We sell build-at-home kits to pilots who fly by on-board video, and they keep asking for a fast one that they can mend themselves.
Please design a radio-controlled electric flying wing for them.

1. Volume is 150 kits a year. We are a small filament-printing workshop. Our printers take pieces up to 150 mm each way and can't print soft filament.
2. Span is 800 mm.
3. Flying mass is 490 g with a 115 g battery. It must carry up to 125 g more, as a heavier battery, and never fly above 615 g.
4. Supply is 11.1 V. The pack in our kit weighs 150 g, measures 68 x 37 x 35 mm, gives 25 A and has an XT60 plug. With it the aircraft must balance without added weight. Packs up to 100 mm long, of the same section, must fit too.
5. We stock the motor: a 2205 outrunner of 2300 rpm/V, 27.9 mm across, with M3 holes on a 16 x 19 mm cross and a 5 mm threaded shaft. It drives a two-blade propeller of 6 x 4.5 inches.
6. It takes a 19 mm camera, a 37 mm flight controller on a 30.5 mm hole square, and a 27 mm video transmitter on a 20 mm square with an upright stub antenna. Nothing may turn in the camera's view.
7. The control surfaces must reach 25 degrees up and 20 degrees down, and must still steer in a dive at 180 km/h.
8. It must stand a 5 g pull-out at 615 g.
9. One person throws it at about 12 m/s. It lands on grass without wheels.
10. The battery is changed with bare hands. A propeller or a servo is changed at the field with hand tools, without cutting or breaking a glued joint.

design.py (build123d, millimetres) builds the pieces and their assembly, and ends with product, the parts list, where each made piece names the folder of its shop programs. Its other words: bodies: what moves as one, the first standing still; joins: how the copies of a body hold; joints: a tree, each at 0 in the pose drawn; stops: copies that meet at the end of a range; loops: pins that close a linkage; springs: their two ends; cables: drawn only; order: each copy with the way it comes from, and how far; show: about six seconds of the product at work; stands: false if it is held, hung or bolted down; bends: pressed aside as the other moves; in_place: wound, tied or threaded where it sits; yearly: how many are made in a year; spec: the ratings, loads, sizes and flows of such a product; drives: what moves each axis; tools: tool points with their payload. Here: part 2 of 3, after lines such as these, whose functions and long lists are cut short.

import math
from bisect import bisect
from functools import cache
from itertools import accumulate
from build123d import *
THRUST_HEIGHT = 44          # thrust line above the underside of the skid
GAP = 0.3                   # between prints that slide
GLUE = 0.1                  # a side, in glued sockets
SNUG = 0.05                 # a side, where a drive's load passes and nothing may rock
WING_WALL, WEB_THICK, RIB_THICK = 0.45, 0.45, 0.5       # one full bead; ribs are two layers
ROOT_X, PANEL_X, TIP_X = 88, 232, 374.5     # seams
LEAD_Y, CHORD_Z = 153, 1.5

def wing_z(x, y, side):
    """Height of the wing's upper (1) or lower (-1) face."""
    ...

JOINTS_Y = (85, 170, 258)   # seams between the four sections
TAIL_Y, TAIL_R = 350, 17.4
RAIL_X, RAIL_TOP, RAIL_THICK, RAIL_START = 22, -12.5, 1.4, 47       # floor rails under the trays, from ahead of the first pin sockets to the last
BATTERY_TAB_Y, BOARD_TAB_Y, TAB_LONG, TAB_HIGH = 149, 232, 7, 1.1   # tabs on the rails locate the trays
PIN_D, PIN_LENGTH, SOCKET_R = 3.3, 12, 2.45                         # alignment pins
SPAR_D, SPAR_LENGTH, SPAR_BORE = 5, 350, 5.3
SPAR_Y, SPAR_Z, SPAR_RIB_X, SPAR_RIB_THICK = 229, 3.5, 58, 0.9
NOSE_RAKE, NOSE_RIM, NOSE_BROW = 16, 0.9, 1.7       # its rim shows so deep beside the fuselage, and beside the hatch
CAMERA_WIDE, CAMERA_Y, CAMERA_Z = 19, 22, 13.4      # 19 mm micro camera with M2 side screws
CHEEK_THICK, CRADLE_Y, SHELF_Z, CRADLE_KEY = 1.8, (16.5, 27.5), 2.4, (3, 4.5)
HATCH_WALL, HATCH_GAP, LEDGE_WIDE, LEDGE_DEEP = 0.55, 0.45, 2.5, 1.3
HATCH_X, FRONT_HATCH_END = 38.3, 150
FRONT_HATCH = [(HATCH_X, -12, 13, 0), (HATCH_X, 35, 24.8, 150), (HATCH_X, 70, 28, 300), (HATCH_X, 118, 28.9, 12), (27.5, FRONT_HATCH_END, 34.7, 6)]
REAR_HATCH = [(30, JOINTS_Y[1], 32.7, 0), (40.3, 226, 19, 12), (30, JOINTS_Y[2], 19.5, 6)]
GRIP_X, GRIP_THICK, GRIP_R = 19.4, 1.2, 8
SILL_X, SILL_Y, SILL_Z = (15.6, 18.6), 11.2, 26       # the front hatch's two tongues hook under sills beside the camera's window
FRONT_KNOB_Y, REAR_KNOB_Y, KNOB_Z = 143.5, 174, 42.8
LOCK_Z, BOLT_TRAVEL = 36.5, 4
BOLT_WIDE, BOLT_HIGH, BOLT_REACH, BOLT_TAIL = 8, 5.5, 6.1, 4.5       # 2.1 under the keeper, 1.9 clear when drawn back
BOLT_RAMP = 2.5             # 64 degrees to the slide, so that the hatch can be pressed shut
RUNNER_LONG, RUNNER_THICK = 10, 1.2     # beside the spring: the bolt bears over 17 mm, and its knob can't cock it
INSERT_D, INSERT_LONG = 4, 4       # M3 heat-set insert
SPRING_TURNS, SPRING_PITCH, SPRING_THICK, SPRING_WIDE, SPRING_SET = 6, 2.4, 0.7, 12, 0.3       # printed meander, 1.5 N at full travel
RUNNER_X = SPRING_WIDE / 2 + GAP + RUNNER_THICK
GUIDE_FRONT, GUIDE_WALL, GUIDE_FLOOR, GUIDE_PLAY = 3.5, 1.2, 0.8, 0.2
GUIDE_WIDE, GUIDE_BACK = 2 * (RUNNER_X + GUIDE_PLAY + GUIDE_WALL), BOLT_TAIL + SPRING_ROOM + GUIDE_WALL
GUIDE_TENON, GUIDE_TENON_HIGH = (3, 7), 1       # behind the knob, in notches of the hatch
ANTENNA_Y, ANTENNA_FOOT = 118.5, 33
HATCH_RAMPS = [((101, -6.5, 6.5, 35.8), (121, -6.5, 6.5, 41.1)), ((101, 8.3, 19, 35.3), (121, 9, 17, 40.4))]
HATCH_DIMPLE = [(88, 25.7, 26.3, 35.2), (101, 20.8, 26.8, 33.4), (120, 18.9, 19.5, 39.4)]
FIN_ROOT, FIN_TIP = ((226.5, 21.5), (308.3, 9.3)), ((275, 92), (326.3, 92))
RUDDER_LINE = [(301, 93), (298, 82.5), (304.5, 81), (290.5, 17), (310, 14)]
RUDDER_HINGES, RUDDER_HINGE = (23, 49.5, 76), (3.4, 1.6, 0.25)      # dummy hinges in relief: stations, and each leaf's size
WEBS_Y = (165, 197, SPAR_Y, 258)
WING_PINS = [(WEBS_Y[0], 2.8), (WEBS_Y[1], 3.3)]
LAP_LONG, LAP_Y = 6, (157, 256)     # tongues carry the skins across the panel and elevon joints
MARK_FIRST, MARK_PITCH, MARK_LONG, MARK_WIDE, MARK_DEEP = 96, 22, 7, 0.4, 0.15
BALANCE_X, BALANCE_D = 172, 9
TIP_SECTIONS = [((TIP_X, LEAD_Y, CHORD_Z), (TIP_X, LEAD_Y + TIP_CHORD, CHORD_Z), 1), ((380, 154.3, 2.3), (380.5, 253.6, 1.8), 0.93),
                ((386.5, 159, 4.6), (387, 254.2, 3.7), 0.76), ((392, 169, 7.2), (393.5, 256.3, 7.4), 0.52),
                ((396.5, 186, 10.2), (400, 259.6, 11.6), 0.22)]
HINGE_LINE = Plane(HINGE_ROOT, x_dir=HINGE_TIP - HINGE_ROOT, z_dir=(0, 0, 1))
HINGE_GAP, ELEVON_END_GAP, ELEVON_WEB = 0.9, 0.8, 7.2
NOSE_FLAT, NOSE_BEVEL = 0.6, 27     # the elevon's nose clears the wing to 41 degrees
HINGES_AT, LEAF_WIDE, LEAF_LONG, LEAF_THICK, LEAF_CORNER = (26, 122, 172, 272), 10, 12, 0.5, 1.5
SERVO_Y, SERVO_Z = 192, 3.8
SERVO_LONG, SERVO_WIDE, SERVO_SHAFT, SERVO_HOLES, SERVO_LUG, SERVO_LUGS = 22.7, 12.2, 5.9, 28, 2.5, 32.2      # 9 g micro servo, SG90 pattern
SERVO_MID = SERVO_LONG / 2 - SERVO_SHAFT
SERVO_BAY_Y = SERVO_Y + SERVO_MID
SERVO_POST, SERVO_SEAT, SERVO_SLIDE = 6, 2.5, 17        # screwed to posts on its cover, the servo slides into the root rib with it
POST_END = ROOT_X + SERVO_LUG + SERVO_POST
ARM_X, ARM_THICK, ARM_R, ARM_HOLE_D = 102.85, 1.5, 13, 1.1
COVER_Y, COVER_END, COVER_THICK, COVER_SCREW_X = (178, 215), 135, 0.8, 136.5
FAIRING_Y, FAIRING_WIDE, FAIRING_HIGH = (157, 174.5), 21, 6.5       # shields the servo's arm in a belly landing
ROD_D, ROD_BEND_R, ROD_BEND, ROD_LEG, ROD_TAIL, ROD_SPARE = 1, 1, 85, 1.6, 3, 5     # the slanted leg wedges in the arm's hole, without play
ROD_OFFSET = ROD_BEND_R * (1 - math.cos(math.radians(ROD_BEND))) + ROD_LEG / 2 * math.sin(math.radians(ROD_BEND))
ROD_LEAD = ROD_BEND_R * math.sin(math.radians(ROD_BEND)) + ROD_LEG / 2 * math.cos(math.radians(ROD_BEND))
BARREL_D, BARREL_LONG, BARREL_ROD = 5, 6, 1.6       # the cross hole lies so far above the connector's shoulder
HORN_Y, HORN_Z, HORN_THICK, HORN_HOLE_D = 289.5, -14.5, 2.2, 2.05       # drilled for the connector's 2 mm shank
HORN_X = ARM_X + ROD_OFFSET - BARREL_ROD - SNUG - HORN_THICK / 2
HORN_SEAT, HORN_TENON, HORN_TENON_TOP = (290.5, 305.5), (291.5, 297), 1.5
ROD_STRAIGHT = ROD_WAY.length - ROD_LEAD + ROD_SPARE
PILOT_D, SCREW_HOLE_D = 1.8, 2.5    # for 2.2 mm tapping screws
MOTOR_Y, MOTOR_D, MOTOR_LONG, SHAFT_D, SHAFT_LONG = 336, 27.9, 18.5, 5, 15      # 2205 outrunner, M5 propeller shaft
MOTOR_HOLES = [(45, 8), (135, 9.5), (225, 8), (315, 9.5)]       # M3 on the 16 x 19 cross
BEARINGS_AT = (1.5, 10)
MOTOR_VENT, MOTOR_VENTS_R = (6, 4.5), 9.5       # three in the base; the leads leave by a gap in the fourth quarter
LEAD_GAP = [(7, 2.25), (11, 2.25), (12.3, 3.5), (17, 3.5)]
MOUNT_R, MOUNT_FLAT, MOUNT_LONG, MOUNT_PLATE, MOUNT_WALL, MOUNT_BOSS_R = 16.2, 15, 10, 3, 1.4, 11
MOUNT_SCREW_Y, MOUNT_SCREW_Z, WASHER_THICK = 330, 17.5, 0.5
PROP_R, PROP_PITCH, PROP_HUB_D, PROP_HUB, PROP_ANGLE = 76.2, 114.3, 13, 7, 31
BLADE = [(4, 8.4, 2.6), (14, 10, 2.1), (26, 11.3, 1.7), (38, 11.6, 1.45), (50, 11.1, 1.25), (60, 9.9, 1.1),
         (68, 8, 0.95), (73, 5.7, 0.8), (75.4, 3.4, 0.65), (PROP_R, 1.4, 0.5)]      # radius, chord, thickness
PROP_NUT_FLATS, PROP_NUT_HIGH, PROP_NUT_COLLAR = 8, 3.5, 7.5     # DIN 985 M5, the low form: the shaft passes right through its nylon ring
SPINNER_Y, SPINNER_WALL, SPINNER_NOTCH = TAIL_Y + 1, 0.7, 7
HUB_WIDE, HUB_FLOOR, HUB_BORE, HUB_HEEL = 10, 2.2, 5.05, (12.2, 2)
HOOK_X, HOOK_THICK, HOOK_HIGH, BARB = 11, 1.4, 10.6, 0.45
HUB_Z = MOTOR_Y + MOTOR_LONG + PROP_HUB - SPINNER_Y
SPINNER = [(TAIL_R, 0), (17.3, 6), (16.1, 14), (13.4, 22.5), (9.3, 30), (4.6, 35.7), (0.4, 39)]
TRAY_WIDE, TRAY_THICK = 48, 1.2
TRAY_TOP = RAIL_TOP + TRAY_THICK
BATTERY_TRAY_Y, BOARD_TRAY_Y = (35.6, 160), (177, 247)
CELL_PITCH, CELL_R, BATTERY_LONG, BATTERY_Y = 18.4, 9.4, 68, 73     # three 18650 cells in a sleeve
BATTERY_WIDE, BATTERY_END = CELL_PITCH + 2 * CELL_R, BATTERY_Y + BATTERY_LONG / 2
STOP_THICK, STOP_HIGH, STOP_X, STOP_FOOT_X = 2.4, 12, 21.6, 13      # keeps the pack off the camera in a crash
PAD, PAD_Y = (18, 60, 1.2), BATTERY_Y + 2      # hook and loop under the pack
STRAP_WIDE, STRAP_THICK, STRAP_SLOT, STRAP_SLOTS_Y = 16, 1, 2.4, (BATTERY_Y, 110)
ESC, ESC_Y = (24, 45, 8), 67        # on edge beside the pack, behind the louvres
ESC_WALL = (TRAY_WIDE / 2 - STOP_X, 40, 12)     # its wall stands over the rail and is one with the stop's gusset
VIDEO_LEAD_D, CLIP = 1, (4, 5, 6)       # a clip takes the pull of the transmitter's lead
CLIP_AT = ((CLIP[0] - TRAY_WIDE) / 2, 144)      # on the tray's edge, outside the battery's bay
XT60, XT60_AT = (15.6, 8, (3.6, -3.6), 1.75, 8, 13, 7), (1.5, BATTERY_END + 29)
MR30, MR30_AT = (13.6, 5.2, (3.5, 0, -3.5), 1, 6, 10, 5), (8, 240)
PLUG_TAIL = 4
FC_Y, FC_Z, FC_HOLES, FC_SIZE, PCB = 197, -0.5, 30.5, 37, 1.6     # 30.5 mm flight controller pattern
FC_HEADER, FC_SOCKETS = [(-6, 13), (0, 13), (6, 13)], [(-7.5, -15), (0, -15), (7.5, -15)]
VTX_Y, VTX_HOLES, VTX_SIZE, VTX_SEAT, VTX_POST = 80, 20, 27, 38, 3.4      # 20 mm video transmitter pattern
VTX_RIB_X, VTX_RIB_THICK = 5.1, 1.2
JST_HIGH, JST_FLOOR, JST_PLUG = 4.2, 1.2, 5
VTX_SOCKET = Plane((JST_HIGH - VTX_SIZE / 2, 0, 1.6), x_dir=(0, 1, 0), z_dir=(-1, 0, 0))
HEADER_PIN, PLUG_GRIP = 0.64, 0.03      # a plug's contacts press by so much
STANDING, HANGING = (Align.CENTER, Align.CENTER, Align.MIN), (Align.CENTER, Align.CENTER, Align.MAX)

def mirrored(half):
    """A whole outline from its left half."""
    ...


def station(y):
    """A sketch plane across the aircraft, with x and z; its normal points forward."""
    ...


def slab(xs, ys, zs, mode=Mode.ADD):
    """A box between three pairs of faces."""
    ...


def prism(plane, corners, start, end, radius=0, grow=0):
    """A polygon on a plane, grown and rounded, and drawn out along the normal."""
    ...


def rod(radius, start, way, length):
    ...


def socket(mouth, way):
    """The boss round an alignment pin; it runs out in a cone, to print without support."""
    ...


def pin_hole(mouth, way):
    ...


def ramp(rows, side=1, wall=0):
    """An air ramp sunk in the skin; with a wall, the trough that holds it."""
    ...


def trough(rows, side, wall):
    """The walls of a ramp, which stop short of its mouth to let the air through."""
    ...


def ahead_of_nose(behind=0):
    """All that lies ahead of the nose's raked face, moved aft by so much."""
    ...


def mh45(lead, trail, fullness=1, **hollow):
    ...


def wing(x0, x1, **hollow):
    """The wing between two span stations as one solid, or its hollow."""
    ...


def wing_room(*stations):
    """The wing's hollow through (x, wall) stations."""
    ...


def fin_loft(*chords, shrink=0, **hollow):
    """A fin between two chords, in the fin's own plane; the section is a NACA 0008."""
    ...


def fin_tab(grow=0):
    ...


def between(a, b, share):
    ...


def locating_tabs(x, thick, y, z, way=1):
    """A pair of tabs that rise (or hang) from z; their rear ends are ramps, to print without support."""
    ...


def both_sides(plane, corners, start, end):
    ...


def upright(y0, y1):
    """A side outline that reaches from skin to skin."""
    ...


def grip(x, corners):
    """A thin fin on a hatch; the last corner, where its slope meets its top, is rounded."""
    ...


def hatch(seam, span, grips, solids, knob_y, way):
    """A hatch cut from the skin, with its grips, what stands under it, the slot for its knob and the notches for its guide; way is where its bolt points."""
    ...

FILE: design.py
@cache
def make_front_hatch():
    end = FRONT_HATCH_END
    grips = [grip(x, [(119, 36), (end + 1, 36), (end + 1, 49), (142, 49.3)]) for x in (GRIP_X, -GRIP_X)]
    pad_y = (ANTENNA_Y - 3.5, FRONT_KNOB_Y + GUIDE_FRONT - GAP)     # the roof of the bolt's guide, which runs on forward past the antenna's hole
    pad = prism(Plane.XY, mirrored([(GUIDE_WIDE / 2, y) for y in pad_y]), LOCK_Z, 45)
    tongues = both_sides(Plane.YZ, [(SILL_Y - 2.2, SILL_Z - 2.1), (SILL_Y + 2, SILL_Z - 2.1), (SILL_Y + 11, 34), (SILL_Y + 0.5, 34),
                                    (SILL_Y + 0.5, SILL_Z - 0.25), (SILL_Y - 2.2, SILL_Z - 0.6)], *SILL_X)
    ribs = both_sides(Plane.YZ, [(VTX_Y - 13, VTX_SEAT), (VTX_Y + 13, VTX_SEAT), (VTX_Y + 19, 42), (VTX_Y - 13, 42)], VTX_RIB_X - VTX_RIB_THICK / 2, VTX_RIB_X + VTX_RIB_THICK / 2)
    ribs += locating_tabs(VTX_RIB_X, VTX_RIB_THICK, VTX_Y - TAB_LONG / 2, VTX_SEAT, -1)
    ramps = [(HATCH_RAMPS[0], 1), (HATCH_RAMPS[1], 1), (HATCH_RAMPS[1], -1)]
    troughs = [trough(*r, 1) for r in ramps] + [ramp(HATCH_DIMPLE, side, 1) for side in (1, -1)]
    with BuildPart() as part:
        add(hatch(FRONT_HATCH, (-2, end + 3), grips, [pad, *tongues, *ribs, *troughs], FRONT_KNOB_Y, 1))
        add(ahead_of_nose(NOSE_BROW + HATCH_GAP), mode=Mode.SUBTRACT)
        add([ramp(*r) for r in ramps] + [ramp(HATCH_DIMPLE, side) for side in (1, -1)], mode=Mode.SUBTRACT)
        add(rod(1.5 + GLUE, (0, ANTENNA_Y, 30), (0, 0, 1), 15), mode=Mode.SUBTRACT)
    return part.part


@cache
def make_rear_hatch():
    y0, y1 = JOINTS_Y[1:]
    fin = grip(0, [(223, 30), (y1 + 1, 30), (y1 + 1, 41.6), (251, 42)])
    pad = prism(Plane.XY, mirrored([(GUIDE_WIDE / 2, y0 - 1), (GUIDE_WIDE / 2, REAR_KNOB_Y + GUIDE_BACK)]), LOCK_Z, 45)
    root = prism(Plane.YZ, [(244, 35), (252.5, 27.2), (y1 - 3.2, 27.2), (y1 - 3.2, 35)], -5, 5)
    with BuildPart() as part:
        add(hatch(REAR_HATCH, (y0 - 2, y1 + 2), [fin], [pad, root], REAR_KNOB_Y, -1))
        slab((-5, 5), (y1 - 4, y1 + 2.5), (27.2, 28.45))        # tongue
    return part.part


@cache
def make_lock_bolt():
    with BuildPart() as part:
        top, bottom = -0.1, -BOLT_HIGH - 0.1
        with BuildSketch(Plane.YZ):
            Polygon((-BOLT_TAIL, top), (-BOLT_TAIL, bottom), (BOLT_REACH - BOLT_RAMP, bottom), (BOLT_REACH, top - 0.4), (BOLT_REACH - 0.3, top), align=None)
        extrude(amount=BOLT_WIDE / 2, both=True)
        slab((-RUNNER_X, RUNNER_X), (-BOLT_TAIL - RUNNER_LONG, 2 - BOLT_TAIL), (bottom, top))
        slab((RUNNER_THICK - RUNNER_X, RUNNER_X - RUNNER_THICK), (-BOLT_TAIL - RUNNER_LONG, -BOLT_TAIL), (bottom, top), Mode.SUBTRACT)
        with Locations((0, 0, top)):
            CounterBoreHole(1.65, INSERT_D / 2, INSERT_LONG)
    return part.part


@cache
def make_lock_guide():
    deep, inner = BOLT_HIGH + GAP, RUNNER_X + GUIDE_PLAY
    with BuildPart() as part:
        slab((-GUIDE_WIDE / 2, GUIDE_WIDE / 2), (-GUIDE_BACK, GUIDE_FRONT), (-deep - GUIDE_FLOOR, 0))
        slab((-GUIDE_WIDE / 2, GUIDE_WIDE / 2), [-behind for behind in GUIDE_TENON], (0, GUIDE_TENON_HIGH))
        slab((-inner, inner), (GUIDE_WALL - GUIDE_BACK, GUIDE_FRONT), (-deep, GUIDE_TENON_HIGH), Mode.SUBTRACT)
    return part.part


@cache
def make_lock_spring():
    """A flat meander, drawn a few tenths into the bolt and the guide's end wall."""
    outer = (SPRING_PITCH + SPRING_THICK) / 2
    reach = SPRING_WIDE / 2 - outer
    with BuildPart() as part:
        with BuildSketch():
            for k in range(SPRING_TURNS):
                with Locations(Location(((-1) ** k * reach, -(k + 0.5) * SPRING_PITCH), 180 * k)):
                    Circle(outer)
                    Circle(outer - SPRING_THICK, mode=Mode.SUBTRACT)
                    Rectangle(outer, 2 * (outer - SPRING_THICK) + 2 * SPRING_THICK, align=(Align.MAX, Align.CENTER), mode=Mode.SUBTRACT)
            with Locations(*[(0, -k * SPRING_PITCH) for k in range(SPRING_TURNS + 1)]):
                Rectangle(2 * reach, SPRING_THICK)
        extrude(amount=BOLT_HIGH - 0.3)
    return part.part


@cache
def make_fin():
    (lead0, trail0), (lead1, trail1) = FIN_ROOT, FIN_TIP
    root, *chords = [(between(lead0, lead1, t), between(trail0, trail1, t)) for t in (GLUE / (lead1[1] - lead0[1]), 0.012, 1.01)]
    with BuildPart() as room:
        add(fin_loft(*chords, wall=WING_WALL, first=0.025, last=0.91))
        with BuildSketch(Plane.XY.offset(-5)):      # a web near half chord
            with BuildLine():
                Line(between(lead0, trail0, 0.45), (RUDDER_LINE[0][0], RUDDER_LINE[0][1] + 1))
            trace(line_width=WEB_THICK)
        extrude(amount=10, dir=(0, 0, 1), mode=Mode.SUBTRACT)
    with BuildPart() as groove:
        with BuildSketch(Plane.XY.offset(-5)):
            with BuildLine():
                Polyline(*RUDDER_LINE)
                offset(amount=MARK_WIDE / 2)
            make_face()
        extrude(amount=10, dir=(0, 0, 1))
        add(fin_loft(*chords, wall=MARK_DEEP, first=0.02, last=0.995), mode=Mode.SUBTRACT)
    (y0, s0), (y1, s1), (long, wide, high) = RUDDER_LINE[3], RUDDER_LINE[2], RUDDER_HINGE
    with BuildPart() as hinges:
        with BuildSketch(Plane.XY.offset(-5)):
            with Locations(*[(y0 + (y1 - y0) * (s - s0) / (s1 - s0), s) for s in RUDDER_HINGES]), GridLocations(long + 1.1, 0, 2, 1):
                RectangleRounded(long, wide, 0.4)
        extrude(amount=10)
        add(fin_loft(*chords, shrink=-high), mode=Mode.INTERSECT)
    with BuildPart() as part:
        add(fin_loft(root, FIN_TIP))
        add(hinges.part)
        add(room.part, mode=Mode.SUBTRACT)
        add(groove.part, mode=Mode.SUBTRACT)
        add(fin_tab())
    return part.part


def along_hinge(corners, start=-20, end=330):
    """A section square to the hinge line, (aft, up) each, drawn out along it."""
    return HINGE_LINE * prism(Plane.YZ, corners, start, end)


def band(front, back, high=15, **stretch):
    return along_hinge([(front, -high), (back, -high), (back, high), (front, high)], **stretch)


def hinges_between(x0, x1):
    return [at for at in HINGES_AT if x0 < HINGE_LINE.from_local_coords((at, 0, 0)).X < x1]


def hinge_blocks(x0, x1):
    return [band(-LEAF_LONG / 2 - 0.9, ELEVON_WEB, start=at - LEAF_WIDE / 2 - 0.9, end=at + LEAF_WIDE / 2 + 0.9) for at in hinges_between(x0, x1)]


def hinge_slots(x0, x1):
    """A leaf that bottoms in both its slots sets the hinge gap."""
    return [band(-LEAF_LONG / 2, LEAF_LONG / 2, LEAF_THICK / 2 + GLUE, start=at - LEAF_WIDE / 2 - 0.2, end=at + LEAF_WIDE / 2 + 0.2)
            for at in hinges_between(x0, x1)]


def underside_mark(a, b):
    """A fine groove from a to b, where a web meets the lower skin."""
    ends = [Vector(x, y, wing_z(x, y, -1) + MARK_DEEP) for x, y in (a, b)]
    way = ends[1] - ends[0]
    return Solid.make_box(way.length, MARK_WIDE, 1, Plane(ends[0] - Vector(0, MARK_WIDE / 2, 0), x_dir=way, z_dir=way.cross(Vector(0, 1, 0))).offset(-1))


def marks_between(x0, x1):
    return [x for x in range(MARK_FIRST, int(x1 - MARK_LONG), MARK_PITCH) if x > x0 + MARK_LONG / 2]


def wing_panel(x0, x1, room_from, webs, pins, solids=(), hollows=(), tongues=()):
    """One skin with spanwise webs (y, from x, to x), a rear wall with hinge slots, and pin sockets. At its outer end the skin thickens to a glue land."""
    land = 2 * WING_WALL + GLUE
    with BuildPart() as room:
        add(wing_room((room_from, WING_WALL), (x1 - 2, WING_WALL), (x1 - 0.75, land), (x1 + LAP_LONG + 1, land)))
        add(band(-HINGE_GAP / 2 - WING_WALL, 40), mode=Mode.SUBTRACT)
        for y, a, b in webs:
            slab((a - 1, b + 2), (y - WEB_THICK / 2, y + WEB_THICK / 2), (-10, 20), Mode.SUBTRACT)
        add([*hinge_blocks(x0, x1), *[socket(*pin) for pin in pins], *solids], mode=Mode.SUBTRACT)
    with BuildPart() as panel:
        add(wing(x0, x1))
        add(band(-HINGE_GAP / 2, 40), mode=Mode.SUBTRACT)
        for tongue in tongues:
            add(tongue)
        add(room.part, mode=Mode.SUBTRACT)
        add([*hinge_slots(x0, x1), *[pin_hole(*pin) for pin in pins], *hollows], mode=Mode.SUBTRACT)
        marks = [underside_mark((x - MARK_LONG / 2, y), (x + MARK_LONG / 2, y)) for y, a, b in webs[1:] for x in marks_between(a + 8 * (a > x0), b)]
        add([underside_mark((x0 - 1, WEBS_Y[0]), (x1 + 1, WEBS_Y[0])), *marks], mode=Mode.SUBTRACT)     # the long one is the balance line
    return panel.part


def joint_pins(x, way):
    return [((x, y, z), (way, 0, 0)) for y, z in WING_PINS]


def panel_tongues():
    """They lie inside both skins of the outer panel, between its webs, and taper at their ends."""
    end, under = PANEL_X + LAP_LONG, WING_WALL + GLUE
    with BuildPart() as tongues:
        add(wing_room((PANEL_X - 0.5, under), (end - 1, under), (end, under + 0.15)))
        slab((PANEL_X - 1, end + 1), LAP_Y, (-10, 20), Mode.INTERSECT)
        for y in WEBS_Y[:3]:
            slab((PANEL_X - 1, end + 1), (y - 0.7, y + 0.7), (-10, 20), Mode.SUBTRACT)
        add([rod(SOCKET_R + GAP, *pin, LAP_LONG + 2) for pin in joint_pins(PANEL_X - 1, 1)], mode=Mode.SUBTRACT)
    return tongues.solids()


def fairing():
    """A pointed blister ahead of the servo's arm, with a bell-shaped section."""
    def section(share):
        y, half, high = between((FAIRING_Y[0], 0.8, 0.25), (FAIRING_Y[1], FAIRING_WIDE / 2, FAIRING_HIGH), share)
        points = [Vector(x := ARM_X + half * k / 4, y, wing_z(x, y, -1) + 0.25 - (high + 0.25) * math.cos(math.pi * k / 8) ** 2) for k in range(-4, 5)]
        return Wire([Edge.make_spline(points, parameters=list(range(9))), Edge.make_line(points[-1], points[0])])
    return Solid.make_loft([section(k / 5) for k in range(6)])

@cache
def make_left_inner_panel():
    webs = [(y, COVER_SCREW_X if y == WEBS_Y[1] else ROOT_X, PANEL_X) for y in WEBS_Y]
    spar_mouth, spar_deep = (ROOT_X - 1, SPAR_Y, SPAR_Z), SPAR_LENGTH / 2 - ROOT_X + 1.5
    screw_y, (cover0, cover1) = WEBS_Y[1], COVER_Y
    tube = rod(SPAR_BORE / 2 + WING_WALL, spar_mouth, (1, 0, 0), spar_deep + 3)
    bore_end = Solid.make_cone(SPAR_BORE / 2, 0.3, 2.3, Plane(spar_mouth, z_dir=(1, 0, 0)).offset(spar_deep))
    screw_post = prism(station(screw_y), [(COVER_SCREW_X + dx, z) for dx, z in ((-2, -4.5), (2.7, -4.5), (2.7, 13), (-13, 13))], -2.3, 2.3)
    # A web on each side of the servo's door braces both skins; at the root the two close in on the cover's posts
    tight, wide = SERVO_LUGS / 2 + SNUG, SERVO_LUGS / 2 + 0.45
    jamb = [(ROOT_X - 1, tight), (POST_END, tight), (POST_END + 1.5, wide)]
    back = [(COVER_SCREW_X + 8, wide), (COVER_SCREW_X + 8, wide + WEB_THICK), (POST_END + 1.5, wide + WEB_THICK), (POST_END, tight + 1.1), (ROOT_X - 1, tight + 1.1)]
    across = lambda corners, way: [(x, SERVO_BAY_Y + way * y) for x, y in corners]
    bay_webs = [prism(Plane.XY, across(jamb + back, way), -10, 20) for way in (1, -1)]
    edge = [*jamb, (POST_END + SERVO_SLIDE + 2, wide)]
    door = prism(Plane.XY, [*across(edge, -1), (COVER_SCREW_X - 5, SERVO_BAY_Y), *across(edge, 1)[::-1]], -8, -1)
    window = prism(Plane.XY, [*across([(ROOT_X - 1, tight), (ROOT_X + 1, tight)], -1), *across([(ROOT_X + 1, tight), (ROOT_X - 1, tight)], 1)], -2, SERVO_Z + SERVO_WIDE / 2 + GAP)
    hollows = [rod(SPAR_BORE / 2, spar_mouth, (1, 0, 0), spar_deep), bore_end, door, window, rod(PILOT_D / 2, (COVER_SCREW_X, screw_y, -6), (0, 0, 1), 9.5)]
    pins = joint_pins(ROOT_X, 1)[:1] + joint_pins(PANEL_X, -1)
    with BuildPart() as part:
        add(wing_panel(ROOT_X, PANEL_X, ROOT_X + RIB_THICK, webs, pins, [tube, screw_post, *bay_webs], hollows, panel_tongues()))
        add(fairing())
        add(Solid.make_cone(SPAR_BORE / 2 + 0.4, SPAR_BORE / 2 - 0.1, 0.5, Plane((ROOT_X, SPAR_Y, SPAR_Z), z_dir=(1, 0, 0))), mode=Mode.SUBTRACT)
        for edge, way in ((cover0, 1), (cover1, -1)):       # the two tabs that hold the cover's inner corners
            skin = lambda step: wing_z(ROOT_X, edge + way * step, -1)
            lip = COVER_THICK + 0.2
            tab = [(-3, skin(-3) + 0.35), (-GAP, skin(0) + 0.35), (-GAP, skin(0) - lip), (3.5, skin(3.5) - lip), (3.5, skin(3.5) - lip - 0.9), (-3, skin(0) - lip - 0.9)]
            plan = [(ROOT_X + x, edge + way * step) for x, step in ((-3, -3), (6.5, -3), (6.5, 3.5), (-3, 3.5))]
            add(prism(Plane.YZ, [(edge + way * step, z) for step, z in tab], ROOT_X, ROOT_X + 7) & prism(Plane.XY, plan, -10, 0, radius=1.5))
        y = WEBS_Y[0]
        slope = (wing_z(BALANCE_X, y + 4, -1) - wing_z(BALANCE_X, y - 4, -1)) / 8
        with BuildSketch(Plane((BALANCE_X, y, wing_z(BALANCE_X, y, -1)), x_dir=(1, 0, 0), z_dir=(0, -slope, 1))):    # finger ring on the balance line
            Circle(BALANCE_D / 2)
            Circle(BALANCE_D / 2 - 0.7, mode=Mode.SUBTRACT)
        extrude(amount=0.35, both=True)
    return part.part


@cache
def make_left_outer_panel():
    webs = [(WEBS_Y[0], PANEL_X, TIP_X), (WEBS_Y[1], PANEL_X, TIP_X), (WEBS_Y[2], PANEL_X, 345)]
    with BuildPart() as part:
        add(wing_panel(PANEL_X, TIP_X, PANEL_X - 1, webs, joint_pins(PANEL_X, 1) + joint_pins(TIP_X, -1)))
    return part.part


@cache
def make_left_wing_tip():
    with BuildPart() as room:
        add(Solid.make_loft([mh45(*row, wall=0.55, first=0.04, last=0.82) for row in TIP_SECTIONS[:4]]))
        slab((TIP_X + RIB_THICK, TIP_X + 16), (LEAD_Y, 260), (-10, 20), Mode.INTERSECT)
        for y, _ in WING_PINS:      # a block round each pin
            slab((TIP_X, TIP_X + PIN_LENGTH / 2 + 1), (y - SOCKET_R, y + SOCKET_R), (-10, 20), Mode.SUBTRACT)
    with BuildPart() as part:
        add(Solid.make_loft([mh45(*row) for row in TIP_SECTIONS]))
        add(room.part, mode=Mode.SUBTRACT)
        add([pin_hole(*pin) for pin in joint_pins(TIP_X, 1)], mode=Mode.SUBTRACT)
        add([rod(1.2, (TIP_X - 1, y, 2.8), (1, 0, 0), 2.5) for y in (184, 213)], mode=Mode.SUBTRACT)      # vents
    return part.part


def behind_nose(deep=0):
    """All that lies behind the elevon's bevelled nose, so deep under it."""
    nose, high = HINGE_GAP / 2 + deep, 6
    heel = nose + (high - NOSE_FLAT) * math.tan(math.radians(NOSE_BEVEL))
    return along_hinge([(heel, -high), (45, -high), (45, high), (heel, high), (nose, NOSE_FLAT), (nose, -NOSE_FLAT)])


def elevon_cells(x0, x1, last, play=0):
    """The two hollows of an elevon, ahead of its web and behind it to the share last of the chord; with play, the tenons that fit them."""
    with BuildPart() as cells:
        add(wing(x0, x1, wall=WING_WALL + play, first=0.5, last=last))
        add(behind_nose(RIB_THICK + play), mode=Mode.INTERSECT)
        add(band(ELEVON_WEB - WEB_THICK / 2 - play, ELEVON_WEB + WEB_THICK / 2 + play), mode=Mode.SUBTRACT)
    return cells.part


def elevon(x0, x1, hollow, solids=()):
    with BuildPart() as room:
        add(elevon_cells(*hollow))
        add([*hinge_blocks(x0, x1), *solids], mode=Mode.SUBTRACT)
    with BuildPart() as flap:
        add(wing(x0, x1))
        add(behind_nose(), mode=Mode.INTERSECT)
        add(room.part, mode=Mode.SUBTRACT)
        add(hinge_slots(x0, x1), mode=Mode.SUBTRACT)
        web = HINGE_LINE.from_local_coords((0, ELEVON_WEB, 0))
        on_web = lambda x: (x, web.Y + (x - web.X) * HINGE_LINE.x_dir.Y / HINGE_LINE.x_dir.X)
        add([underside_mark(on_web(x - MARK_LONG / 2), on_web(x + MARK_LONG / 2)) for x in marks_between(max(x0, HORN_X + 30), x1)], mode=Mode.SUBTRACT)
    return flap.part


@cache
def make_left_inner_elevon():
    horn_block = prism(Plane.YZ, upright(280, 315), HORN_X - 3, HORN_X + 3)
    half = HORN_THICK / 2 + GLUE
    with BuildPart() as part:
        add(elevon(ROOT_X + ELEVON_END_GAP, PANEL_X, (ROOT_X + ELEVON_END_GAP + RIB_THICK, PANEL_X - 1, 0.935), [horn_block]))
        add(elevon_cells(PANEL_X - 0.5, PANEL_X + LAP_LONG, 0.915, GLUE))       # two tenons clock the outer half and carry its torque
        slab((HORN_X - half, HORN_X + half), (HORN_TENON[0] - GLUE, HORN_TENON[1] + GLUE), (-5, HORN_TENON_TOP + GLUE), Mode.SUBTRACT)
    return part.part


@cache
def make_left_outer_elevon():
    with BuildPart() as part:
        add(elevon(PANEL_X, TIP_X - ELEVON_END_GAP, (PANEL_X - 1, TIP_X - ELEVON_END_GAP - 0.75, 0.922)))
    return part.part


@cache
def make_left_servo_cover():
    y0, y1 = COVER_Y
    x0, screw_y = ROOT_X + GAP, WEBS_Y[1]

    def strip(x):
        ys = [y0 - 2 + (y1 - y0 + 4) * k / 6 for k in range(7)]
        inner, outer = [[Vector(x, y, wing_z(x, y, -1) - step) for y in ys] for step in (0.05, 0.05 + COVER_THICK)]
        return Wire([Edge.make_spline(inner), Edge.make_line(inner[-1], outer[-1]), Edge.make_spline(outer[::-1]), Edge.make_line(outer[0], inner[0])])

    with BuildPart() as part:
        add(Solid.make_loft([strip(ROOT_X - 1), strip(COVER_END + 8)], True))
        with BuildSketch(Plane.XY.offset(-8)) as outline:
            Polygon((x0, y0), (COVER_END, y0), (COVER_END, screw_y - 9), (COVER_END + 5.5, screw_y - 4), (COVER_END + 5.5, screw_y + 4),
                    (COVER_END, screw_y + 9), (COVER_END, y1), (x0, y1), align=None)
            fillet([v for v in outline.vertices() if v.X > ARM_X], 4)
            with Locations((ARM_X, SERVO_Y)):
                RectangleRounded(8, 21.5, 2, mode=Mode.SUBTRACT)
                Rectangle(20, 10, align=(Align.MAX, Align.CENTER), mode=Mode.SUBTRACT)
            fillet([v for v in outline.vertices() if abs(abs(v.Y - SERVO_Y) - 5) < 0.01], 1.5)
            with Locations((COVER_SCREW_X, screw_y)):
                Circle(SCREW_HOLE_D / 2, mode=Mode.SUBTRACT)
        extrude(amount=8, mode=Mode.INTERSECT)
        for way in (1, -1):     # the posts for the servo's lugs
            ys = [SERVO_BAY_Y + way * out for out in (SERVO_LONG / 2 + 0.15, SERVO_LUGS / 2)]
            with BuildSketch(Plane.YZ.offset(ROOT_X + SERVO_LUG)) as post:
                Polygon(*[(y, wing_z(POST_END, y, -1) - COVER_THICK / 2) for y in ys], *[(y, SERVO_Z + 2.6) for y in ys[::-1]], align=None)
                fillet(post.vertices().group_by(Axis.Y)[-1], 1)
                with Locations((SERVO_BAY_Y + way * SERVO_HOLES / 2, SERVO_Z)):
                    Circle(PILOT_D / 2, mode=Mode.SUBTRACT)
            extrude(amount=SERVO_POST, dir=(1, 0, 0))
    return part.part


def other_side(left):
    with BuildPart() as part:
        add(left)
        mirror(about=Plane.YZ, mode=Mode.REPLACE)
    return part.part


def make_right_inner_panel():
    return other_side(make_left_inner_panel())


def make_right_outer_panel():
    return other_side(make_left_outer_panel())


def make_right_wing_tip():
    return other_side(make_left_wing_tip())


def make_right_inner_elevon():
    return other_side(make_left_inner_elevon())


def make_right_outer_elevon():
    return other_side(make_left_outer_elevon())


def make_right_servo_cover():
    return other_side(make_left_servo_cover())


def make_hinge():
    with BuildPart() as part:
        with BuildSketch(Plane.XY.offset(-LEAF_THICK / 2)):
            RectangleRounded(LEAF_WIDE, LEAF_LONG, LEAF_CORNER)
        extrude(amount=LEAF_THICK)
    return part.part


def make_horn():
    """Drawn flat, round the connector's hole."""
    seat = lambda y: (y - HORN_Y, wing_z(HORN_X, y, -1) - 0.05 - HORN_Z)
    heel = seat(HORN_SEAT[1])
    tenon = [(y - HORN_Y, HORN_TENON_TOP - HORN_Z) for y in HORN_TENON]
    with BuildPart() as part:
        with BuildSketch(Plane.XY.offset(-HORN_THICK / 2)):
            Polygon((-2.9, 0.4), (2.3, -1.8), (heel[0], heel[1] - 1), heel, seat(HORN_TENON[1]), tenon[1], tenon[0], seat(HORN_TENON[0]), seat(HORN_SEAT[0]), (-1.5, 11), align=None)
            Circle(2.95)
            with BuildSketch(mode=Mode.SUBTRACT) as window:
                Polygon((1.7, 5.6), (4.1, 5.6), (11.3, 12.7), (2.4, 12.2), align=None)
                fillet(window.vertices(), 0.7)
            Circle(HORN_HOLE_D / 2, mode=Mode.SUBTRACT)
            with Locations((-0.3, 4.2)):        # inner hole, for more throw
                Circle(0.65, mode=Mode.SUBTRACT)
        extrude(amount=HORN_THICK)
    return part.part


def make_pushrod():
    """Runs aft along y, from a Z-bend whose middle is the origin."""
    with BuildPart() as part:
        with BuildLine() as path:
            tail = Line((-ROD_OFFSET, -ROD_LEAD - ROD_TAIL), (-ROD_OFFSET, -ROD_LEAD))
            first = JernArc(tail @ 1, tail % 1, ROD_BEND_R, -ROD_BEND)
            leg = Line(first @ 1, first @ 1 + (first % 1) * ROD_LEG)
            second = JernArc(leg @ 1, leg % 1, ROD_BEND_R, ROD_BEND)
            Line(second @ 1, second @ 1 + (second % 1) * ROD_STRAIGHT)
        with BuildSketch(Plane(tail @ 0, z_dir=(0, 1, 0))):
            Circle(ROD_D / 2)
        sweep(path=path.line)
    return part.part


def make_alignment_pin():
    with BuildPart() as part:
        Cylinder(PIN_D / 2, PIN_LENGTH)
        chamfer(part.edges().filter_by(GeomType.CIRCLE), 0.3)
    return part.part


def motor_holes():
    return [(r * math.cos(math.radians(a)), r * math.sin(math.radians(a))) for a, r in MOTOR_HOLES]


def lead_gap():
    return [*[(x, -y) for x, y in LEAD_GAP], *LEAD_GAP[::-1]]


def make_motor_mount():
    """A cup with four flats; the motor stands on z = 0. Air passes through its windows to the stator, and round its corners to the bell."""
    with BuildPart() as part:
        with BuildSketch():
            Circle(MOUNT_R)
            Rectangle(2 * MOUNT_FLAT, 2 * MOUNT_FLAT, mode=Mode.INTERSECT)
        extrude(amount=-MOUNT_LONG)
        chamfer(part.faces().sort_by(Axis.Z)[0].edges(), 0.4)
        with BuildSketch(Plane.XY.offset(-MOUNT_PLATE)):
            Circle(MOUNT_R - MOUNT_WALL)
            Rectangle(2 * (MOUNT_FLAT - MOUNT_WALL), 2 * (MOUNT_FLAT - MOUNT_WALL), mode=Mode.INTERSECT)
            with GridLocations(0, 2 * MOUNT_BOSS_R + 10, 1, 2):     # bosses for the two screws through the skin
                RectangleRounded(5.5, 10, 1.5, mode=Mode.SUBTRACT)
        extrude(amount=-MOUNT_LONG, mode=Mode.SUBTRACT)
        with BuildSketch():
            Circle(3.75)
            with PolarLocations(MOUNT_BOSS_R - MOTOR_VENT[1] / 2 - 0.1, 3, 90, 270):     # a window on each of the motor's vents
                SlotOverall(*MOTOR_VENT, rotation=90)
            Polygon(*lead_gap(), align=None)        # open to the rim: the leads slip in sideways, with their plug on
            for angle, _ in MOTOR_HOLES:        # slots take 16 mm and 19 mm patterns
                with PolarLocations(8.75, 1, angle):
                    SlotCenterToCenter(1.5, 3.3)
        extrude(amount=-MOUNT_LONG, mode=Mode.SUBTRACT)
        add([rod(PILOT_D / 2, (0, side * (MOUNT_BOSS_R - 0.5), MOUNT_SCREW_Y - MOTOR_Y), (0, side, 0), 6) for side in (1, -1)], mode=Mode.SUBTRACT)
    return part.part


def hub_flank(play=0):
    """The outside of one arm of the spinner's hub, x and z: its heel's bevel centres the spinner, and the barb draws it down onto that.
    With play, the seat for it in the spinner."""
    (heel, high), land = HUB_HEEL, HOOK_X + GAP
    waist = land if play else HOOK_X
    tip = land + BARB + play
    return [(heel + play, -20 * play), (heel + play, high - play), (waist, high + heel - waist), (waist, HOOK_HIGH + 0.85 * (waist - land - BARB)),
            (tip, HOOK_HIGH + 0.85 * play), (tip, HOOK_HIGH + 0.4 + play), (HOOK_X - 0.2 + 5 * play, HOOK_HIGH + 2.1 + play)]


def make_spinner_hub():
    """A fork that lies on the propeller, under the lock nut; a socket spanner fits between its arms."""
    inner = HOOK_X - HOOK_THICK
    flank = hub_flank()
    with BuildPart() as part:
        with BuildSketch(Plane.XZ) as fork:
            Polygon(*mirrored([*flank, (inner, flank[-1][1]), (inner, HUB_FLOOR)]), align=None)
            fillet([v for v in fork.vertices() if abs(v.Y - HUB_FLOOR) < 0.01], 1.5)
        extrude(amount=HUB_WIDE / 2, both=True)
        Cylinder(HUB_BORE / 2, HUB_FLOOR, align=STANDING, mode=Mode.SUBTRACT)
    return part.part


def make_spinner():
    """It pulls off by hand, so that the propeller is changed with the motor in place."""
    inside = [(r - SPINNER_WALL, z) for r, z in SPINNER[:4]] + [(8.55, 29.65), (4.05, 35.05), (0, 38)]
    top, reach = HUB_Z + 5.4, TAIL_R + 1
    arch = mirrored([(4.5, HUB_Z), (4.5 + HUB_Z - 0.4, 0.4), (reach, 0.4), (reach, top)])
    seat = [(HOOK_X - 2, HUB_Z - 3.5), (reach, HUB_Z - 3.5), (reach, HUB_Z + 16), (HOOK_X + GAP / 2, HUB_Z + 16), (HOOK_X + GAP / 2, top), (HOOK_X - 2, top)]
    with BuildPart() as room:
        with BuildSketch(Plane.XZ):
            with BuildLine():
                Spline(*inside)
                Polyline(inside[0], (inside[0][0], -1), (0, -1), inside[-1])
            make_face()
        revolve(axis=Axis.Z)
        # Two arched walls tie the edges of the notches together against their spin; between them lie the seats for the hub's arms
        add(both_sides(Plane.XZ, arch, SPINNER_NOTCH, SPINNER_NOTCH + 0.9), mode=Mode.SUBTRACT)
        add([prism(Plane.XZ, [(side * x, z) for x, z in seat], -SPINNER_NOTCH - 0.45, SPINNER_NOTCH + 0.45) for side in (1, -1)], mode=Mode.SUBTRACT)
    with BuildPart() as part:
        with BuildSketch(Plane.XZ):
            with BuildLine():
                Spline(*SPINNER)
                Polyline(SPINNER[-1], (0, SPINNER[-1][1]), (0, 0), SPINNER[0])
            make_face()
        revolve(axis=Axis.Z)
        add(room.part, mode=Mode.SUBTRACT)
        add(Pos(0, 0, HUB_Z) * prism(Plane.XZ, mirrored(hub_flank(GLUE)), -HUB_WIDE / 2 - SNUG, HUB_WIDE / 2 + SNUG), mode=Mode.SUBTRACT)
        for side in (1, -1):
            with BuildSketch(Plane.YZ.offset(side * 8)):
                RectangleRounded(2 * SPINNER_NOTCH, 2 * (HUB_Z + 1), 4)
            extrude(amount=side * 12, mode=Mode.SUBTRACT)
    return part.part


def tab_notches(y):
    """Where the tabs of the two rails stand in a tray's edges."""
    with Locations((0, y + TAB_LONG / 2)), GridLocations(2 * (RAIL_X - RAIL_THICK / 2 - GLUE) + 4, 0, 2, 1):
        Rectangle(4, TAB_LONG + 2 * GLUE, mode=Mode.SUBTRACT)


def make_battery_tray():
    y0, y1 = BATTERY_TRAY_Y
    rise = STOP_X - STOP_FOOT_X     # the front corners are cut back and rise at 45 degrees, to clear the belly
    with BuildPart() as part:
        with BuildSketch() as plan:
            Polygon(*mirrored([(STOP_FOOT_X, y0), (TRAY_WIDE / 2, y0 + TRAY_WIDE / 2 - STOP_FOOT_X), (TRAY_WIDE / 2, y1)]), align=None)
            fillet(plan.vertices().group_by(Axis.Y)[-1], 2)
            with Locations(*[(0, y) for y in STRAP_SLOTS_Y]), GridLocations(BATTERY_WIDE + STRAP_SLOT + 2 * GLUE, 0, 2, 1):
                SlotOverall(STRAP_WIDE + 4, STRAP_SLOT, rotation=90, mode=Mode.SUBTRACT)
            for x, y, wide, long in ((14.5, 54, 9, 16), (14.5, 92.5, 9, 11), (0, 122, 20, 18), (0, 151, 22, 11)):        # lightening windows, clear of the strap
                with Locations((x, y), (-x, y)):
                    RectangleRounded(wide, long, 2.5, mode=Mode.SUBTRACT)
            tab_notches(BATTERY_TAB_Y)
        extrude(amount=TRAY_THICK)
        add(prism(station(y0), mirrored([(STOP_FOOT_X, 0), (STOP_X, rise), (STOP_X, STOP_HIGH)]), 0, -STOP_THICK))
        add(both_sides(Plane.YZ, [(y0, rise), (y0 + rise, 0), (y0 + 26, 0), (y0 + 26, TRAY_THICK), (y0 + 6, STOP_HIGH), (y0, STOP_HIGH)], STOP_X - TRAY_THICK, STOP_X))
        with Locations(((TRAY_WIDE - ESC_WALL[0]) / 2, ESC_Y, TRAY_THICK)):
            Box(*ESC_WALL, align=STANDING)
        with Locations((*CLIP_AT, TRAY_THICK)):
            Box(*CLIP, align=STANDING)
            Box(VIDEO_LEAD_D, *CLIP[1:], align=STANDING, mode=Mode.SUBTRACT)
        with Locations((0, BATTERY_END, TRAY_THICK)):       # the mark for the pack's rear end
            Box(PAD[0] - 2, 0.8, 0.4, align=HANGING, mode=Mode.SUBTRACT)
    return part.part


def make_board_tray():
    y0, y1 = BOARD_TRAY_Y
    with BuildPart() as part:
        with BuildSketch():
            with Locations((0, (y0 + y1) / 2)):
                RectangleRounded(TRAY_WIDE, y1 - y0, 3)
            for y, wide, long in ((FC_Y + 5, 22, 42), (FC_Y, 40, 22), (FC_Y + 24, 40, 9)):       # lightening windows
                with Locations((0, y)):
                    RectangleRounded(wide, long, 3, mode=Mode.SUBTRACT)
            tab_notches(BOARD_TAB_Y)
        extrude(amount=TRAY_THICK)
        with Locations((0, FC_Y, FC_Z - RAIL_TOP)), GridLocations(FC_HOLES, FC_HOLES, 2, 2):
            Cylinder(3, FC_Z - RAIL_TOP, align=HANGING)
            Hole(1.25, 9)
    return part.part


def make_camera_cradle():
    """A fork round the camera's side screws."""
    floor = SHELF_Z - CAMERA_Z
    with BuildPart() as part:
        with BuildSketch(Plane.YZ) as cheek:
            Polygon(*[(y - CAMERA_Y, floor) for y in CRADLE_Y], (3.5, 3.5), (-3.5, 3.5), align=None)
            fillet(cheek.vertices().group_by(Axis.Y)[-1], 2.5)
            Circle(1.2, mode=Mode.SUBTRACT)
        extrude(amount=CAMERA_WIDE / 2 + CHEEK_THICK, both=True)
        slab((-CAMERA_WIDE / 2, CAMERA_WIDE / 2), (-10, 10), (floor + TRAY_THICK, 10), Mode.SUBTRACT)
        wide, long = CRADLE_KEY
        slab((-wide / 2 - GLUE, wide / 2 + GLUE), (-10, CRADLE_Y[0] - CAMERA_Y + long + GAP), (floor - 1, 0), Mode.SUBTRACT)
    return part.part


def make_video_bracket():
    """Glued under the front hatch by its back, z = 0, over the tabs of two ribs."""
    with BuildPart() as part:
        with BuildSketch():
            RectangleRounded(VTX_SIZE - 1, VTX_SIZE - 1, 3)
            with GridLocations(0, 11, 1, 2):
                Circle(3, mode=Mode.SUBTRACT)
            with GridLocations(2 * VTX_RIB_X, 0, 2, 1):
                Rectangle(VTX_RIB_THICK + 2 * GLUE, TAB_LONG + 2 * GLUE, mode=Mode.SUBTRACT)
        extrude(amount=-TRAY_THICK)
        with GridLocations(VTX_HOLES, VTX_HOLES, 2, 2):
            Cylinder(2.4, TRAY_THICK + VTX_POST, align=HANGING)
            Hole(PILOT_D / 2)
    return part.part


# Bought units and standard parts


def turned(*profile):
    with BuildPart() as part:
        with BuildSketch(Plane.XZ):
            Polygon(*profile, align=None)
        revolve(axis=Axis.Z)
    return part.part


def make_motor_base():
    with BuildPart() as part:
        add(turned((3.5, 0), (MOTOR_D / 2 - 1, 0), (MOTOR_D / 2, 1), (MOTOR_D / 2, 3.5), (4.75, 3.5), (4.75, 13), (3.5, 13)))
        add(turned((2.8, BEARINGS_AT[0] + 3), (3.5, BEARINGS_AT[0] + 3), (3.5, BEARINGS_AT[1]), (2.8, BEARINGS_AT[1])))
        with BuildSketch():
            with Locations(*motor_holes()):
                Circle(1.5)
            with PolarLocations(MOTOR_VENTS_R, 3, 90, 270):
                SlotOverall(*MOTOR_VENT, rotation=90)
            Polygon(*lead_gap(), align=None)
        extrude(amount=3.5, mode=Mode.SUBTRACT)
    return part.part


def make_motor_stator():
    """22 x 5 mm stack with twelve wound teeth."""
    with BuildPart() as part:
        with BuildSketch(Plane.XY.offset(7)):
            Circle(11)
            Circle(10.2, mode=Mode.SUBTRACT)
            with PolarLocations(10.6, 12, 15):
                Rectangle(2, 1.2, mode=Mode.SUBTRACT)
            Circle(6)
            with PolarLocations(8, 12):
                Rectangle(5, 1.4)
            Circle(4.75, mode=Mode.SUBTRACT)
        extrude(amount=5)
        with BuildSketch(Plane.XY.offset(5.3)):
            with PolarLocations(8.1, 12):
                RectangleRounded(3.6, 3, 0.8)
        extrude(amount=8.4)
    return part.part


def make_motor_bell():
    """Spoked bell with fourteen magnets, and the shaft."""
    r, top = MOTOR_D / 2, MOTOR_LONG
    with BuildPart() as part:
        add(turned((0, 0.5), (2.2, 0.5), (2.2, BEARINGS_AT[0]), (1.5, BEARINGS_AT[0]), (1.5, 13), (2.2, 13), (3.5, 15), (r - 1.1, 15), (r - 1.1, 4.2),
                   (r, 4.2), (r, 15.5), (r - 2, 17), (6, 17.4), (6, top), (SHAFT_D / 2, top), (SHAFT_D / 2, top + SHAFT_LONG - 0.5),
                   (SHAFT_D / 2 - 0.5, top + SHAFT_LONG), (0, top + SHAFT_LONG)))
        with BuildSketch(Plane.XY.offset(6.5)):
            with PolarLocations(12.2, 14):
                Rectangle(1.8, 4.2)
        extrude(amount=6)
        with BuildSketch(Plane.XY.offset(14.5)):
            Circle(11.3)
            Circle(6.5, mode=Mode.SUBTRACT)
            with PolarLocations(9, 6):
                Rectangle(7, 2.4, mode=Mode.SUBTRACT)
        extrude(amount=4, mode=Mode.SUBTRACT)
    return part.part


def make_bearing_outer():
    return turned((2.2, 0), (3.5, 0), (3.5, 3), (2.2, 3))


def make_bearing_inner():
    return turned((1.5, 0), (2.15, 0), (2.15, 3), (1.5, 3))


def make_propeller():
    with BuildPart() as part:
        for radius, width, thick in BLADE:
            angle = math.degrees(math.atan(PROP_PITCH / (math.tau * math.hypot(radius, 22))))      # the twist eases off toward the hub
            with BuildSketch(Plane.YZ.offset(radius)):
                with Locations((0, PROP_HUB / 2)):
                    Ellipse(width / 2, thick / 2, rotation=-angle)
        blade = loft()
        add(blade.rotate(Axis.Z, 180))
        Cylinder(PROP_HUB_D / 2, PROP_HUB, align=STANDING)
        Cylinder(SHAFT_D / 2 + 0.02, PROP_HUB, align=STANDING, mode=Mode.SUBTRACT)
    return part.part


def make_servo_case():
    """The lugs bear on z = 0; the output stands on the z axis."""
    with BuildPart() as part:
        with Locations((SERVO_MID, 0, -15.9)):
            Box(SERVO_LONG, SERVO_WIDE, 22.7, align=STANDING)
        fillet(part.edges().filter_by(Axis.Z), 0.8)
        with BuildSketch():
            with Locations((SERVO_MID, 0)):
                RectangleRounded(SERVO_LUGS, SERVO_WIDE - 0.4, 1)
                with GridLocations(SERVO_HOLES, 0, 2, 1):
                    Circle(1.15, mode=Mode.SUBTRACT)
        extrude(amount=SERVO_LUG)
        with BuildSketch(Plane.XY.offset(6.8)):
            Circle(5.8)
            with Locations((6, 0)):
                Circle(2.8)
        extrude(amount=4)
        with Locations((0, 0, 10.8)):
            Hole(2.45, 4)
    return part.part


def make_servo_output():
    """Spline and single arm, which points to -y."""
    z = ARM_X - ROOT_X - ARM_THICK / 2
    with BuildPart() as part:
        add(turned((0, 6.9), (2.4, 6.9), (2.4, 11.2), (3.5, 11.2), (3.5, z + ARM_THICK), (2, z + ARM_THICK), (1.6, z + ARM_THICK + 0.8), (0, z + ARM_THICK + 0.8)))
        with BuildSketch(Plane.XY.offset(z)):
            Polygon((-3.1, 0), (-2, -ARM_R - 3), (2, -ARM_R - 3), (3.1, 0), align=None)
            with Locations((0, -ARM_R - 3)):
                Circle(2)
            with Locations(*[(0, -ARM_R + 3 * k) for k in (-1, 0, 1, 2)]):
                Circle(ARM_HOLE_D / 2, mode=Mode.SUBTRACT)
        extrude(amount=ARM_THICK)
    return part.part


def make_rod_connector():
    """Barrel on z = 0 with a cross hole and an M3 thread; below it a stud, plain in the horn and M2 beyond."""
    with BuildPart() as part:
        r = BARREL_D / 2
        add(turned((0, -5.4), (0.8, -5.4), (1, -5.2), (1, 0), (r, 0), (r, BARREL_LONG - 0.3), (r - 0.3, BARREL_LONG), (1.5, BARREL_LONG),
                   (1.5, BARREL_ROD), (0, BARREL_ROD)))
        add(rod(0.65, (-3, 0, BARREL_ROD + 0.15), (1, 0, 0), 6), mode=Mode.SUBTRACT)
    return part.part


def pack_section():
    """Three cells in a triangle, on the sketch's x axis."""
    with BuildSketch() as section:
        with Locations((0, CELL_R + CELL_PITCH / math.sqrt(12))):
            RegularPolygon(CELL_PITCH / math.sqrt(3), 3, rotation=90)
        offset(amount=CELL_R)
    return section.sketch


def make_battery():
    with BuildPart() as part:
        with BuildSketch(Plane.XZ):
            add(pack_section())
        extrude(amount=BATTERY_LONG / 2, both=True)
        fillet(part.faces().filter_by(Axis.Y).edges(), 1)
    return part.part


def make_battery_pad():
    with BuildPart() as part:
        Box(*PAD, align=STANDING)
    return part.part


def make_strap():
    """Round the pack and under the tray."""
    with BuildPart() as part:
        with BuildSketch(Plane.XZ) as loop:
            add(pack_section())
            Polygon(*mirrored([(BATTERY_WIDE / 2, -PAD[2] - TRAY_THICK), (BATTERY_WIDE / 2, CELL_R)]), align=None)
            inside = loop.sketch_local
            offset(amount=STRAP_THICK)
            add(inside, mode=Mode.SUBTRACT)
        extrude(amount=STRAP_WIDE / 2, both=True)
    return part.part


def plug_outline(wide, high, wall=0):
    """Keyed by two cut corners."""
    w, h, key = wide / 2 - wall, high / 2 - wall, 0.3 * high
    return [(-w, -h), (w - key, -h), (w, key - h), (w, h - key), (w - key, h), (-w, h)]


def socket_half(wide, high, contacts, radius, grip, _, overlap):
    """The live half of a power plug; it mates toward +y."""
    with BuildPart() as part:
        add(prism(Plane.XZ, plug_outline(wide, high), 0, grip))
        add(prism(Plane.XZ, plug_outline(wide, high, high / 8), -overlap, 0))
        add([rod(radius + 0.35, (x, -grip, 0), (0, -1, 0), PLUG_TAIL) for x in contacts])
        add([rod(radius - PLUG_GRIP / 2, (x, overlap, 0), (0, -1, 0), overlap) for x in contacts], mode=Mode.SUBTRACT)
    return part.part

def pin_half(wide, high, contacts, radius, _, length, overlap):
    with BuildPart() as part:
        add(prism(Plane.XZ, plug_outline(wide, high), -length, 0))
        add(prism(Plane.XZ, plug_outline(wide, high, high / 8 - 0.05), -overlap - 0.2, 0), mode=Mode.SUBTRACT)
        add([rod(radius, (x, 0.5, 0), (0, 1, 0), overlap) for x in contacts])
        add([rod(radius + 0.35, (x, length, 0), (0, 1, 0), PLUG_TAIL) for x in contacts])
    return part.part


def make_battery_plug():
    return socket_half(*XT60)


def make_controller_plug():
    return pin_half(*XT60)


def make_phase_socket():
    return socket_half(*MR30)


def make_motor_plug():
    return pin_half(*MR30)


def make_speed_controller():
    """Board, heat spreader and capacitor in a shrink sleeve."""
    wide, long, high = ESC
    with BuildPart() as part:
        Box(wide, long, high - 1.5, align=STANDING)
        fillet(part.edges().filter_by(Axis.Y), 1.5)
        slab((-9, 9), (-6, 18), (high - 1.5, high - 0.5))
        add(rod(3.5, (-8, -14, high - 3.5), (1, 0, 0), 16))
    return part.part


def jst_socket():
    """A keyed socket for a four-way JST-SH plug; it opens toward +z."""
    with BuildPart() as part:
        slab((-3.2, 3.2), (-1.6, 1.6), (0, JST_HIGH))
        slab((-2.5, 2.5), (-0.9, 0.9), (JST_FLOOR, JST_HIGH), Mode.SUBTRACT)
        slab((-0.5, 0.5), (0, 1.3), (JST_FLOOR, JST_HIGH), Mode.SUBTRACT)
    return part.part


def make_flight_controller():
    with BuildPart() as part:
        with BuildSketch():
            RectangleRounded(FC_SIZE, FC_SIZE, 3)
            with GridLocations(FC_HOLES, FC_HOLES, 2, 2):
                Circle(1.6, mode=Mode.SUBTRACT)
        extrude(amount=PCB)
        # processor, gyro, barometer, on-screen display, regulator coil, USB socket
        for x, y, wide, long, high in ((0, -2, 10, 10, 1.4), (-10, -6, 3, 3, 1), (-10, 0, 2.5, 2, 1), (10, -4, 4.5, 9.5, 1.1), (-11.5, 6, 5, 5, 3), (15, 6, 7, 9, 3.2)):
            with Locations((x, y, PCB)):
                Box(wide, long, high, align=STANDING)
        for x, y in FC_HEADER:
            with Locations((x, y, PCB)):
                Box(2.5, 7.6, 2.5, align=STANDING)
                with GridLocations(0, 2.54, 1, 3):
                    Box(HEADER_PIN, HEADER_PIN, 8.5, align=STANDING)
        add([Pos(x, y, PCB) * jst_socket() for x, y in FC_SOCKETS])
    return part.part


def make_servo_plug():
    with BuildPart() as part:
        Box(2.6, 7.8, 14, align=STANDING)
        chamfer(part.edges().filter_by(Axis.Z).group_by(Axis.X)[-1], 0.6)
        with GridLocations(0, 2.54, 1, 3):
            Box(HEADER_PIN - PLUG_GRIP, HEADER_PIN - PLUG_GRIP, 6.5, align=STANDING, mode=Mode.SUBTRACT)
    return part.part


def make_signal_plug():
    with BuildPart() as part:
        Box(5 + PLUG_GRIP, 1.8 + PLUG_GRIP, JST_PLUG, align=STANDING)
        slab((-0.45, 0.45), (0, 1.25), (0, JST_PLUG))
    return part.part


def make_receiver():
    with BuildPart() as part:
        Box(11, 19, 1.2, align=STANDING)
        slab((-4.5, 4.5), (-3, 6), (1.2, 3))
        slab((-2, 2), (6.3, 9.3), (1.2, 5))     # ceramic aerial
    return part.part


def make_video_transmitter():
    """Hangs under its bracket from z = 0."""
    with BuildPart() as part:
        with BuildSketch():
            RectangleRounded(VTX_SIZE, VTX_SIZE, 2.5)
            with GridLocations(VTX_HOLES, VTX_HOLES, 2, 2):
                Circle(1.2, mode=Mode.SUBTRACT)
        extrude(amount=-1.2)
        slab((-7, 7), (-10, 8), (-3.4, -1.2))       # shield can
        add(rod(1.2, (0, 11, -1.2), (0, 0, -1), 2))     # U.FL socket
        add(VTX_SOCKET * jst_socket())
    return part.part


def make_antenna():
    with BuildPart() as part:
        add(turned((0, 0), (1.5, 0), (1.5, 17.5), (3.1, 17.5), (3.3, 19.5), (5, 21), (8.3, 21), (8.7, 21.5), (8.7, 39), (8, 39.7), (0, 40.3)))
    return part.part


def make_camera():
    """Looks along +z; its side screws lie on the x axis."""
    with BuildPart() as part:
        with BuildSketch(Plane.XY.offset(-9)):
            RectangleRounded(CAMERA_WIDE, CAMERA_WIDE, 2)
        extrude(amount=14.5)
        add(turned((0, 5.5), (6.5, 5.5), (6.5, 9), (8.5, 9.5), (8.5, 14.7), (7.9, 15.3), (6.3, 15.3), (5.6, 14.2), (0, 14.2)))
        add([rod(1, (side * 6, 0, 0), (side, 0, 0), 4) for side in (1, -1)], mode=Mode.SUBTRACT)
    return part.part


def make_lens():
    with BuildPart() as part:
        with BuildSketch(Plane.XZ):
            with BuildLine():
                Polyline((0, 15.6), (0, 14.2), (5.4, 14.2))
                RadiusArc((5.4, 14.2), (0, 15.6), -11.2)
            make_face()
        revolve(axis=Axis.Z)
    return part.part


def make_spar():
    with BuildPart() as part:
        Cylinder(SPAR_D / 2, SPAR_LENGTH)
        chamfer(part.edges().filter_by(GeomType.CIRCLE), 0.5)
    return part.part


def screw(d, length, head_d, head_high, key=0, pointed=False):
    """With a key: a hexagon socket; without: a cross recess."""
    tip = (0.8 * d, 0.09 * d) if pointed else (0.12 * d, 0.38 * d)
    with BuildPart() as part:
        add(turned((0, -length), (tip[1], -length), (d / 2, tip[0] - length), (d / 2, 0), (head_d / 2, 0), (head_d / 2, head_high), (0, head_high)))
        fillet(part.edges().filter_by(GeomType.CIRCLE).sort_by(Axis.Z)[-1], head_high * (0.1 if head_high >= d else 0.6))
        with BuildSketch(Plane.XY.offset(head_high)):
            if key:
                RegularPolygon(key / 2, 6, major_radius=False)
            else:
                Rectangle(d, d / 4)
                Rectangle(d / 4, d)
        extrude(amount=-0.55 * head_high, mode=Mode.SUBTRACT)
    return part.part


def make_set_screw():
    with BuildPart() as part:
        add(turned((0, -3), (1.15, -3), (1.5, -2.65), (1.5, 0), (0, 0)))
        with BuildSketch():
            RegularPolygon(0.75, 6, major_radius=False)
        extrude(amount=-1.2, mode=Mode.SUBTRACT)
    return part.part


def nut(d, flats, high):
    with BuildPart() as part:
        with BuildSketch():
            RegularPolygon(flats / 2, 6, major_radius=False)
            Circle(d / 2, mode=Mode.SUBTRACT)
        extrude(amount=high)
    return part.part


def make_propeller_nut():
    with BuildPart() as part:
        add(nut(SHAFT_D, PROP_NUT_FLATS, PROP_NUT_HIGH))
        with Locations((0, 0, PROP_NUT_HIGH)):      # the collar round its nylon ring
            Cone(PROP_NUT_COLLAR / 2, 3.2, 1.5, align=STANDING)
            Cylinder(SHAFT_D / 2, 1.5, align=STANDING, mode=Mode.SUBTRACT)
    return part.part


def make_balance_plug():
    with BuildPart() as part:
        Box(11, 7.5, 4, align=STANDING)
        with Locations((0, 0, 4)), GridLocations(7.5, 0, 2, 1):
            Box(0.8, 6, 0.7, align=STANDING)
    return part.part


# Where the pieces sit

DATUM = Pos(0, 0, THRUST_HEIGHT)
SIDES = (1, -1)
AFT, FORWARD, UP, DOWN = (0, 1, 0), (0, -1, 0), (0, 0, 1), (0, 0, -1)
PROP_Y = MOTOR_Y + MOTOR_LONG
BLADE_WAY = (-math.cos(math.radians(PROP_ANGLE)), 0, math.sin(math.radians(PROP_ANGLE)))
BALANCE_PLUG_AT = (16, BATTERY_END + 15)
PACK_Z = TRAY_TOP + PAD[2]
ESC_Z, XT60_Z, MR30_Z = TRAY_TOP + ESC[0] / 2, TRAY_TOP + XT60[0] / 2, TRAY_TOP + MR30[1] / 2
COVER_SCREW_Z = wing_z(COVER_SCREW_X, WEBS_Y[1], -1) - 0.07 - COVER_THICK


def place(origin=(0, 0, 0), z=UP, x=None):
    """A place measured from the datum, with the way of the piece's z axis and, if it matters, its x axis."""
    return DATUM * Plane(origin, x_dir=x or ((0, 1, 0) if z[0] else (1, 0, 0)), z_dir=z).location


def servo_place(side):
    return place((side * ROOT_X, SERVO_Y, SERVO_Z), (side, 0, 0))
